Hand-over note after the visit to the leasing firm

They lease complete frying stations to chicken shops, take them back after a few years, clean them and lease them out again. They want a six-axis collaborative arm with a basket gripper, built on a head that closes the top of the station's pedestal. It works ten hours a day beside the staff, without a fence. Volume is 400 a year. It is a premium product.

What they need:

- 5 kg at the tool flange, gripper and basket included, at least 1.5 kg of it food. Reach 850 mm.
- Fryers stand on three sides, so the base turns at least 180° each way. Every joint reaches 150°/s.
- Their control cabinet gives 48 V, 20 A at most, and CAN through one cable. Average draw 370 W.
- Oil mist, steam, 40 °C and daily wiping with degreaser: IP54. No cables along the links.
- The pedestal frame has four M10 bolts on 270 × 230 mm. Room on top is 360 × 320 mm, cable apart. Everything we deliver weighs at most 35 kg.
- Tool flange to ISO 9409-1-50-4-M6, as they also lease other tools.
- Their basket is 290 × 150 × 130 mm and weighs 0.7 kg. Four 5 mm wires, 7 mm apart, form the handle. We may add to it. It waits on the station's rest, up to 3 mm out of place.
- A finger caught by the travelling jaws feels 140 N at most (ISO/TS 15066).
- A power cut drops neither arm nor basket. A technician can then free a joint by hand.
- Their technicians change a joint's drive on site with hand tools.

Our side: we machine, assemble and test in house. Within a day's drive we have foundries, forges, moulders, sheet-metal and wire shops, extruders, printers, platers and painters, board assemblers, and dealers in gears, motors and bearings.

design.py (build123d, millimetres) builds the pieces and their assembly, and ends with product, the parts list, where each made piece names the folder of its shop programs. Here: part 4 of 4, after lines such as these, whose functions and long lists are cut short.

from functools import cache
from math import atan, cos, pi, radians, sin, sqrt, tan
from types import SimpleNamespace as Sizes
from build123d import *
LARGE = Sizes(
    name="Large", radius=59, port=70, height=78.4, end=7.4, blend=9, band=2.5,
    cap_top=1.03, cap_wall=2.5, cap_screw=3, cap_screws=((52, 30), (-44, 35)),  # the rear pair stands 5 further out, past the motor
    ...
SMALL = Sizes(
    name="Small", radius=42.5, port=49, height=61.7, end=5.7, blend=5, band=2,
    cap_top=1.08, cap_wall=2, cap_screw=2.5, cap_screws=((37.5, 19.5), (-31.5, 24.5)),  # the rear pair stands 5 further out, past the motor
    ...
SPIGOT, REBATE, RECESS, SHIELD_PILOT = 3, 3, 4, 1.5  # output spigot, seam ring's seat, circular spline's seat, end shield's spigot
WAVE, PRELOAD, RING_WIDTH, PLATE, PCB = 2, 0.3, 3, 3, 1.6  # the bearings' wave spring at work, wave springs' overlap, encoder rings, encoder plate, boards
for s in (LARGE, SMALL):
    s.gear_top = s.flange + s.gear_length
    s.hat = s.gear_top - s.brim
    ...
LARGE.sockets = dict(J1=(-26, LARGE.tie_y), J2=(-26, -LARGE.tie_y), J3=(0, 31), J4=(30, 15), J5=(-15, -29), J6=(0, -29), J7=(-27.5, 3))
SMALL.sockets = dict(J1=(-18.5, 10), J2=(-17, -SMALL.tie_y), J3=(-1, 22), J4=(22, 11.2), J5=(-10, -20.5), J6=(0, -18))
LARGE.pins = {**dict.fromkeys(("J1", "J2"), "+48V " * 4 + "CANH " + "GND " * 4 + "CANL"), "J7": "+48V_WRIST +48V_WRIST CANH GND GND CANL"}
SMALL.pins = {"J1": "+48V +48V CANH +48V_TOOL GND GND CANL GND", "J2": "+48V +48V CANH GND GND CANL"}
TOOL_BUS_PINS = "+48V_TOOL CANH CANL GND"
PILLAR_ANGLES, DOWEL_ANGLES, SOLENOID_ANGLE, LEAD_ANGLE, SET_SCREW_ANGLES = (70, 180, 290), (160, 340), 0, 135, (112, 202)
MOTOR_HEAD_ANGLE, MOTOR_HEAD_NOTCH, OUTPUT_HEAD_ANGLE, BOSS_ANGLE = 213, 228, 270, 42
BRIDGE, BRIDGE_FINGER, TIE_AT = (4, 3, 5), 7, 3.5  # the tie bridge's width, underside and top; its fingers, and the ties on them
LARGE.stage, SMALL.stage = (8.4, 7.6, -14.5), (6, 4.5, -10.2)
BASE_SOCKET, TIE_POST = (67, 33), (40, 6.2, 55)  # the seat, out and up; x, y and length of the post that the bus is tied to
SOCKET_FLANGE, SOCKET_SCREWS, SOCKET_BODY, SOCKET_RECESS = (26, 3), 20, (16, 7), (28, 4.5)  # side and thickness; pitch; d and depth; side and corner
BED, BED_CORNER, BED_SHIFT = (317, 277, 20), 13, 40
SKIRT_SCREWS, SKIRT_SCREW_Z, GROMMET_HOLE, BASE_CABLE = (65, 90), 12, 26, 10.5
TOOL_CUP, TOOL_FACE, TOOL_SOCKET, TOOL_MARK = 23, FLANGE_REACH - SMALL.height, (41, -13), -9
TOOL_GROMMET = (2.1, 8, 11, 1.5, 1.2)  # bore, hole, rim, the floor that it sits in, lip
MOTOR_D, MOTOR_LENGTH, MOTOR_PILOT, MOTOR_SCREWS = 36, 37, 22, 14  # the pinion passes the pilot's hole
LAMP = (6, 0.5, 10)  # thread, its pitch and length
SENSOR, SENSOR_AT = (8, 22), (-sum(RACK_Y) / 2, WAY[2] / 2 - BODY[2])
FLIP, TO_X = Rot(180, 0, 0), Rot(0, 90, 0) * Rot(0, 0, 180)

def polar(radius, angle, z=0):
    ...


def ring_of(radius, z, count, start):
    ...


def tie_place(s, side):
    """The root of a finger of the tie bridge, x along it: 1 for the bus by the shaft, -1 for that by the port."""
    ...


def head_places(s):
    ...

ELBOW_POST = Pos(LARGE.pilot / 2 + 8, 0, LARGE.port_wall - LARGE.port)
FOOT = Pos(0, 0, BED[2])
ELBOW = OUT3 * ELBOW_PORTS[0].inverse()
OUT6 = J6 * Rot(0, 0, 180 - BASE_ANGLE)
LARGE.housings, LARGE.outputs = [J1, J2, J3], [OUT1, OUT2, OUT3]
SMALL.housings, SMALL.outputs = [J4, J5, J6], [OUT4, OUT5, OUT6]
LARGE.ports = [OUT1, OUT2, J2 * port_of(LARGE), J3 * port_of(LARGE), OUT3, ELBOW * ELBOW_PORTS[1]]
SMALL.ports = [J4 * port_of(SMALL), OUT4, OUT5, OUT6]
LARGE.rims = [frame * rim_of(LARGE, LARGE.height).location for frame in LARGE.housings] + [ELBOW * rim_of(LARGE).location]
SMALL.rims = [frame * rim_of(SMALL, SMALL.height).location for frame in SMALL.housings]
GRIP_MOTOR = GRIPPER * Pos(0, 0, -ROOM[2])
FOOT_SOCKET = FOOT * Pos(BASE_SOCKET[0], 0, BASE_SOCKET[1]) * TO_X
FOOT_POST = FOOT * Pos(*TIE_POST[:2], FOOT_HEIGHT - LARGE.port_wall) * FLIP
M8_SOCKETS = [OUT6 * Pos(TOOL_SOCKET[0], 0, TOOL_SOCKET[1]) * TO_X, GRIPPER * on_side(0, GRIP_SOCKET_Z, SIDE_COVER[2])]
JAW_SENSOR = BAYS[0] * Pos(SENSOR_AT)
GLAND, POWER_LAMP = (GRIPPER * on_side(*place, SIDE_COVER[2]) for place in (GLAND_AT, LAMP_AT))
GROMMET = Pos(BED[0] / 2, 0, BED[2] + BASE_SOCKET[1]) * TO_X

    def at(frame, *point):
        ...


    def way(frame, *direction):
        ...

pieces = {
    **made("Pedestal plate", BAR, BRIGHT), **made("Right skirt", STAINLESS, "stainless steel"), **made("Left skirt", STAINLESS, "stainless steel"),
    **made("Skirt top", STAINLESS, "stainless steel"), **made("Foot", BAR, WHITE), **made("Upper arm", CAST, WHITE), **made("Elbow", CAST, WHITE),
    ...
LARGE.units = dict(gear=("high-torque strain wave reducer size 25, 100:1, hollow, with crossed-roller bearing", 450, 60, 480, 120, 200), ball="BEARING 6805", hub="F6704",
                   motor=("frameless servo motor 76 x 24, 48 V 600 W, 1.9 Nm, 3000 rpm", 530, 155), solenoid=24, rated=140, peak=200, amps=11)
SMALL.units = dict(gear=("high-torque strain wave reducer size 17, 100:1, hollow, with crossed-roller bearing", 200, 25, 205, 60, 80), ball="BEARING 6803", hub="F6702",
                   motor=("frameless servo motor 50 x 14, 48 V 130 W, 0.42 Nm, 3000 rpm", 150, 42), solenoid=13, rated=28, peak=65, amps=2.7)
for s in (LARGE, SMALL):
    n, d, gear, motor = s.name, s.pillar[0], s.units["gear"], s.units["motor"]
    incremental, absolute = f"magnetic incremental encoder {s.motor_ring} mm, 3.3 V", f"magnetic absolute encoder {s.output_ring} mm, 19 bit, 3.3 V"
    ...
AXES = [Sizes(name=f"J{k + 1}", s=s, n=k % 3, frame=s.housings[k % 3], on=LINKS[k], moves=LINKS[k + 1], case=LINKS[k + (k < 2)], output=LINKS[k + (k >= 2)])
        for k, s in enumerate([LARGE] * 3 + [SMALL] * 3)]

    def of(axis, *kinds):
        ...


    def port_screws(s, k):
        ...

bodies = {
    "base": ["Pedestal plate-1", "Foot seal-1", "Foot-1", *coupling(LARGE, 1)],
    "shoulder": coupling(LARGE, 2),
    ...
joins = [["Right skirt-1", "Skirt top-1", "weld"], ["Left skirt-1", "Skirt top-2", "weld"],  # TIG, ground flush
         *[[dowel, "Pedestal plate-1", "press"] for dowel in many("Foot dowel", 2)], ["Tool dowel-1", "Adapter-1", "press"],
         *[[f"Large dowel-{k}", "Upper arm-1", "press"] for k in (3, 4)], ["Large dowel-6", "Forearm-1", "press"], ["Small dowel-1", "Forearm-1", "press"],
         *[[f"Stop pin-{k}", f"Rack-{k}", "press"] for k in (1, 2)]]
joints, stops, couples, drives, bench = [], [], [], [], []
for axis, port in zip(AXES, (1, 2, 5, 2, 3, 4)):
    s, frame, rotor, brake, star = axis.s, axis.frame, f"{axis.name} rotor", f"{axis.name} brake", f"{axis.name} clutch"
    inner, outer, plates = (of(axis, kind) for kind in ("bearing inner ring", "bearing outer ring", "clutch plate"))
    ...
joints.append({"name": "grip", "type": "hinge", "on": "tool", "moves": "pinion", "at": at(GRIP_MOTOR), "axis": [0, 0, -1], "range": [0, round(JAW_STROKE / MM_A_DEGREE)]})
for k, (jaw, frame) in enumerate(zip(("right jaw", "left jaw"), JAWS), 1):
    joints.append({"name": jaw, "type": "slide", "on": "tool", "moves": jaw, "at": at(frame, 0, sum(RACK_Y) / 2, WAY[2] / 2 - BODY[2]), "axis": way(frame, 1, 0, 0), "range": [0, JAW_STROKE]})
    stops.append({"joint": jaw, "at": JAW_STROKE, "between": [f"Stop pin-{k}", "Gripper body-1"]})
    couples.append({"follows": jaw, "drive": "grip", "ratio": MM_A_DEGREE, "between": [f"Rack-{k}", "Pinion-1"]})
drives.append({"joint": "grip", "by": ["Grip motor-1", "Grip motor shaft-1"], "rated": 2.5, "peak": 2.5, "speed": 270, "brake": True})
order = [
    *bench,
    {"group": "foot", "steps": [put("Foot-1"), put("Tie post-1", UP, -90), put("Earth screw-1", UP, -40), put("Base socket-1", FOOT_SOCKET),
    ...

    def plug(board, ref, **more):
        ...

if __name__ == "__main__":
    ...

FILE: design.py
    def leads(copy, place, pitch, by="lead"):
        return {"on": copy, "by": by, "at": at(place), "out": way(place), "row": way(place, 0, 1, 0), "pitch": pitch}

    def cups(copy, place, radius, count, by="solder"):
        """The solder cups or flying leads behind a round socket."""
        return {"on": copy, "by": by, "at": at(place), "out": way(place), "pins": {str(k): at(place * p) for k, p in enumerate(ring_of(radius, 0, count, 0), 1)}}

    def pin_to_pin(a, b, cores):
        return [[net, f"{a}.{k}", f"{b}.{k}", wire, amps] for k, (net, wire, amps) in enumerate(cores, 1)]

    def signals(size, nets, amps):
        return [(net, f"{size} {colour}", amps if k < 2 else 0.01) for k, (net, colour) in enumerate(zip(nets.split(), "red black white green yellow blue grey brown".split()))]

    def joint_harness(axis):
        s, frame, (board,) = axis.s, axis.frame, of(axis, "drive board")
        top, edge, large = s.board_at + PCB, s.sleeve / 2 - 3, s is LARGE
        heads = [place * Pos(3.5, 0, 2) * TO_X for place in head_places(s)]
        coil = polar(s.pin_at, SOLENOID_ANGLE, s.plate_top + s.solenoid[1]) * Pos(0, s.solenoid[0] / 2 - 2) * Rot(0, 0, 90)
        phases = [(net, f"AWG{16 if large else 20} silicone {colour}", s.units["amps"]) for net, colour in zip("UVW", ("red", "yellow", "blue"))]
        harness = {"name": f"{axis.name} drive", "after": of(axis, "board screw")[0], "ends": {}, "runs": [], "wires": []}
        for unit, place, pitch, ref, rise, arch, cores in (
                ("stator", polar(s.pillar_circle, LEAD_ANGLE, s.stack[1] + s.winding - 0.5), 0.3 * s.lead_slot, "J3", polar(s.pillar_circle + 2, LEAD_ANGLE, -4), 0, phases[::1 if large else -1]),
                ("brake solenoid", coil, 1, "J4", None, 14 if large else 11, signals("AWG28 PTFE", "+48V_BRAKE BRAKE", 0.17)),
                ("motor read head", heads[0], 1, "J5", polar(edge, MOTOR_HEAD_NOTCH), 11, signals("AWG30 PTFE", "+3V3 GND ENC_A ENC_B ENC_Z", 0.03)),
                ("output read head", heads[1], 1, "J6", polar(edge, OUTPUT_HEAD_ANGLE), 11, signals("AWG30 PTFE", "+3V3 GND SSI_CLK SSI_DATA", 0.03))):
            crest, end = ((rise or place).position + Vector(s.sockets[ref])) / 2, unit.split()[0]
            harness["ends"] |= {end: leads(of(axis, unit)[0], frame * place, pitch), ref: plug(board, ref)}
            harness["runs"].append([end, s.lead_lengths[ref], *([at(frame * rise, 0, 0, top)] if rise else []), *([at(frame, crest.X, crest.Y, top + arch)] if arch else []), ref])
            harness["wires"] += pin_to_pin(end, ref, cores)
        return harness

    def bus_end(axis, ref, side, points, **more):
        """A drive board's plug, the tie on the bridge that takes pull and twist off it, and the way on from there."""
        s, step = axis.s, of(axis, "set screw")[1]
        tie = {"tie": of(axis, "tie bridge")[0], "at": at(axis.frame * tie_place(s, side), TIE_AT, 0, s.board_at + PCB + BRIDGE[2] + s.bundle / 2), "along": way(axis.frame, 1, 0, 0)}
        return Sizes(end=plug(of(axis, "drive board")[0], ref, **more), hold=tie, length=s.lead_lengths[ref], way=[at(axis.frame, *point) for point in points], step=step,
                     pins=s.pins[ref])

    def by_shaft(axis, ref="J1"):
        """In a loop over the board, and down the hollow shaft."""
        s, x = axis.s, tie_place(axis.s, 1).position.X
        loop = [(x + 3, 0.8 * s.tie_y, s.bus_crest - 8), (0.7 * x, 0.2 * s.tie_y, s.bus_crest), (0, 0, s.bus_crest - 9), (0, 0, s.seat), (0, 0, -SPIGOT)]
        return bus_end(axis, ref, 1, loop, fitted_in_place=ref == "J1", keyed="marker sleeve SHAFT")

    def by_port(axis, to_centre=True):
        """Past the solenoid to the side port."""
        s, beside = axis.s, axis.s.sleeve / 2 + 5
        way_out = [(s.pin_at, -s.tie_y, s.board_at + 9), (beside, -0.8 * s.tie_y, s.board_at - 4), (beside + 3, 0, s.height + 4)]
        return bus_end(axis, "J2", -1, way_out[:3 if to_centre else 2], keyed="marker sleeve PORT")

    def taped(tube, s, k):
        """A hold in the neck of an arm tube, made while the tube is still open."""
        return {"by": "tape", "on": tube, "at": at(s.ports[k], s.pilot / 2 - 4 - s.bundle / 2, 0, 4), "along": way(s.ports[k])}

    def pins_of(end, net):
        return [k for k, name in enumerate(end.pins.split(), 1) if name == net]

    def bus(name, after, a, b, lengths, wire, amps, holds=None, plugged=None, plus="+48V"):
        """One stretch of the daisy chain, in fine-stranded torsion wire. CANH and CANL are a pair of 20 lay, laid up in a long twist with the supply wires."""
        poles = len(pins_of(b, plus.split(">")[-1]))
        cores = [(plus, f"{wire} red", amps / poles), ("GND", f"{wire} black", amps / poles), ("CANH", f"{CAN_PAIR} white", 0.05), ("CANL", f"{CAN_PAIR} blue", 0.05)]
        wires = [[net, f"a.{i}", f"b.{j}", size, load] for net, size, load in cores for i, j in zip(2 * pins_of(a, net.split(">")[0]), pins_of(b, net.split(">")[-1]))]
        late = [{"after": step} for step in plugged] if plugged else [{}, {}]
        first, last = ["a", a.length, "tie a", lengths[0], *a.way], [*b.way[::-1], "tie b", b.length, "b"]
        runs = [{"via": first + last, "cover": "twisted"}]
        if holds:
            near, far = holds
            runs = [{"via": via, "cover": cover} for via, cover in (([*first, near], "twisted"), ([near, lengths[1], far], "braid"), ([far, lengths[2], *last], "twisted"))]
        return {"name": name, "after": after, "ends": {"a": a.end | late[0], "b": b.end | late[1]}, "holds": {"tie a": a.hold | late[0], "tie b": b.hold | late[1], **(holds or {})},
                "runs": runs, "wires": wires}

    LARGE.bus_crest, LARGE.lead_lengths = 136, dict(J1=22.5, J2=31.5, J3=52, J4=24, J5=52, J6=52, J7=29)
    SMALL.bus_crest, SMALL.lead_lengths = 106, dict(J1=10, J2=18, J3=42, J4=20, J5=39, J6=38)
    ARM_WIRE, WRIST_WIRE, TOOL_WIRE, CAN_PAIR = "AWG20 silicone", "AWG20 PTFE flex", "AWG26 PTFE flex", "AWG26 PTFE flex twisted pair"
    BASE_PINS = "+48V GND CANH +48V GND CANL PE"
    TOOL_NETS = "+24V GND OUT1 OUT2 IN1 IN2 RS485_A RS485_B"
    GRIP_NETS = signals("AWG26 PTFE", TOOL_NETS, 1)[:5]
    TOOL_LOOP = [(130, 0, -13), (170, 0, -35), (155, 0, -76), (105, 0, -104)]
    A1, A2, A3, A4, A5, A6 = AXES
    foot_end = Sizes(end=cups("Base socket-1", FOOT_SOCKET * Pos(0, 0, -SOCKET_BODY[1]) * FLIP, 3, 7), length=19, way=[], pins=BASE_PINS,
                     hold={"tie": "Tie post-1", "at": at(FOOT, TIE_POST[0], -1, BASE_SOCKET[1]), "along": [1, 0, 0]})
    tool_end = Sizes(end=plug("Tool board-1", "J1"), length=17, way=[], pins=TOOL_BUS_PINS,
                     hold={"by": "Tool grommet-1", "at": at(OUT6, 0, 0, TOOL_GROMMET[3] / 2 - SMALL.port_wall), "along": way(OUT6)})
    wrist_end = by_shaft(A6)
    wrist_end.way = wrist_end.way[:-1]
    base_bus = bus("Bus base", "Large port screw-1", foot_end, by_shaft(A1), [269], ARM_WIRE, 20)
    base_bus["ends"]["earth"] = {"on": "Tie post-1", "by": "ring M4", "at": at(FOOT_POST, 0, 0, TIE_POST[2]), "out": [-1, 0, 0], "row": way(FOOT_POST)}
    base_bus["runs"].append(["tie a", 85, at(FOOT, 10, -8, 30), at(FOOT, -2, 0, 28), "earth"])
    base_bus["wires"].append(["PE", "a.7", "earth.1", "AWG16 silicone green-yellow"])
    harnesses = [
        *map(joint_harness, AXES), base_bus,
        bus("Bus shoulder", by_port(A1).step, by_port(A1), by_shaft(A2), [270], ARM_WIRE, 20),
        bus("Bus upper arm", "Upper arm-1", by_port(A2, False), by_port(A3, False), [74, 281, 74], ARM_WIRE, 20,
            {"low": taped("Upper arm-1", LARGE, 2), "high": taped("Upper arm-1", LARGE, 3)}, (by_port(A2).step, by_port(A3).step)),
        bus("Bus forearm", "Forearm-1", by_shaft(A3, "J7"), by_port(A4, False), [258, 310, 58], WRIST_WIRE, 9,
            {"elbow": {"tie": "Tie post-2", "at": at(ELBOW * ELBOW_POST, 0, TIE_POST[1], TIE_POST[2] - 5), "along": way(ELBOW, 1, 0, 0), "after": "Tie post-2"},
             "wrist": taped("Forearm-1", SMALL, 0)}, (port_screws(LARGE, 5)[0], by_port(A4).step), "+48V_WRIST>+48V"),
        bus("Bus wrist 1", by_port(A5).step, by_shaft(A4), by_port(A5), [207], WRIST_WIRE, 6.2),
        bus("Bus wrist 2", by_port(A6).step, by_shaft(A5), by_port(A6), [210], WRIST_WIRE, 3.4),
        bus("Bus tool", "Spacer screw-1", wrist_end, tool_end, [182], TOOL_WIRE, 0.6, plus="+48V_TOOL"),
        {"name": "Tool socket", "after": "Spacer screw-1",
         "ends": {"board": plug("Tool board-1", "J2", fitted_in_place=True), "socket": cups("M8 socket-1", M8_SOCKETS[0] * Pos(0, 0, -6) * FLIP, 1.6, 8, "lead")},
         "runs": [["board", 34, at(OUT6, 22, 10, -17), "socket"]], "wires": pin_to_pin("board", "socket", signals("AWG26 PTFE", TOOL_NETS, 1))},
        {"name": "Gripper", "after": "M8 socket-2",
         "ends": {"socket": cups("M8 socket-2", M8_SOCKETS[1] * Pos(0, 0, -6) * FLIP, 1.6, 5, "lead"), "in": plug("Gripper board-1", "J1", fitted_in_place=True),
                  "motor": leads("Grip motor-1", GRIP_MOTOR * polar(MOTOR_D / 2 - 2, 20, MOTOR_LENGTH - 5) * TO_X, 2), "out": plug("Gripper board-1", "J2")},
         "runs": [["socket", 24, "in"], ["motor", 30, "out"]], "wires": pin_to_pin("socket", "in", GRIP_NETS) + pin_to_pin("motor", "out", signals("AWG26 PTFE", "M1 M2", 1))},
        {"name": "Jaw sensor", "after": "M8 socket-2",
         "ends": {"sensor": leads("Jaw sensor-1", JAW_SENSOR * Pos(0, 0, SENSOR[1]), 0.8), "board": plug("Gripper board-1", "J3", fitted_in_place=True)},
         "holds": {"gland": {"by": "Sensor gland-1", "at": at(GLAND, 0, 0, 4), "along": way(GLAND)}},
         "runs": [{"via": ["sensor", 65, at(GLAND, -16, 0, 26), "gland"], "cover": "white sleeve"}, ["gland", 33, "board"]],
         "wires": pin_to_pin("sensor", "board", signals("AWG28 PTFE", "+24V GND IN1", 0.02))},
        {"name": "Power lamp", "after": "M8 socket-2",
         "ends": {"lamp": leads("Power lamp-1", POWER_LAMP * Pos(0, 0, -LAMP[2]) * FLIP, 1), "board": plug("Gripper board-1", "J4", fitted_in_place=True)},
         "runs": [["lamp", 24, "board"]], "wires": pin_to_pin("lamp", "board", signals("AWG28 PTFE", "+24V GND", 0.01))},
        {"name": "Tool lead", "after": "Straight plug-1",
         "ends": {"arm": {"on": "M8 socket-1", "drawn": "Straight plug-1", "by": "M8 8", "at": at(M8_SOCKETS[0], 0, 0, 42), "out": [1, 0, 0]},
                  "gripper": {"on": "M8 socket-2", "drawn": "Angled plug-1", "by": "M8 8", "at": at(M8_SOCKETS[1], -22, 0, 20), "out": [1, 0, 0], "exit": [0, 0, -1]}},
         "runs": [["arm", 260, *[at(OUT6, *point) for point in TOOL_LOOP], "gripper"]],
         "cables": [{"kind": "5x0.25 robot cable", "d": 4.8, "from": "arm", "to": "gripper",
                     "cores": [[net, str(k), str(k), colour, amps] for k, ((net, _, amps), colour) in enumerate(zip(GRIP_NETS, ("brown", "blue", "white", "black", "grey")), 1)]}]},
        {"name": "Base cable", "after": "@right skirt",
         "ends": {"arm": {"on": "Base socket-1", "drawn": "Base plug-1", "by": "M17 7", "at": at(FOOT_SOCKET, 0, 0, 63), "out": [1, 0, 0], "fitted_in_place": True},
                  "box": {"by": "open", "at": at(GROMMET, -130, 0, 66), "out": [0, 0, 1]}},
         "runs": [["arm", 198, at(GROMMET), at(GROMMET, -17, 0, 43), "box"]],
         "cables": [{"kind": "7x1.5 screened hybrid cable with a twisted CAN pair", "d": BASE_CABLE, "from": "arm", "to": "box",
                     "cores": [[net, str(k), str(k), colour + " 0.34 mm2" * net.startswith("CAN"), 10 if net in ("+48V", "GND") else 0.05]
                               for k, (net, colour) in enumerate(zip(BASE_PINS.split(), "red black white brown grey blue green-yellow".split()), 1)]}]}]

    product = {
        "name": "Frying-station collaborative arm",
        "yearly": 400,
        "pieces": pieces, "bodies": bodies, "joins": joins, "joints": joints, "stops": stops, "couples": couples, "drives": drives, "order": order, "harnesses": harnesses,
        "tools": [{"on": "Tool flange-1", "at": at(OUT6, 0, 0, -TOOL_FACE), "payload_kg": 5}],
        "stands": False, "mounted": ["Pedestal plate-1"], "edge": [1, 0, BED[0] / 2 + 5],  # four M10 of the station's frame hold the plate
        "show": [{"move": {"J1": 0, "J2": 18, "J3": -4, "J4": 14}, "seconds": 0.8},
                 {"move": {"J1": 50, "J6": -50}, "seconds": 1},
                 {"move": {"J2": 2, "J3": -12, "J4": -10}, "seconds": 0.8},
                 {"move": {"J2": 22, "J3": -10, "J4": 12}, "seconds": 0.8},
                 {"move": {"J5": 12}, "seconds": 0.25}, {"move": {"J5": -12}, "seconds": 0.25},
                 {"move": {"J1": -40, "J5": 0, "J6": 8}, "seconds": 1.2},
                 {"move": {"J5": 55}, "seconds": 0.8},
                 {"move": {"J1": 0, "J2": 0, "J3": 0, "J4": 0, "J5": 0, "J6": 0}, "seconds": 1.2},
                 {"move": {"grip": 90}, "seconds": 0.4}, {"move": {"grip": 0}, "seconds": 0.4}],
        "spec": {"grams": 31400, "volts": 48, "watts": 370, "ip": 54, "mates": [["Tool flange-1", "PCD 50"]]}}
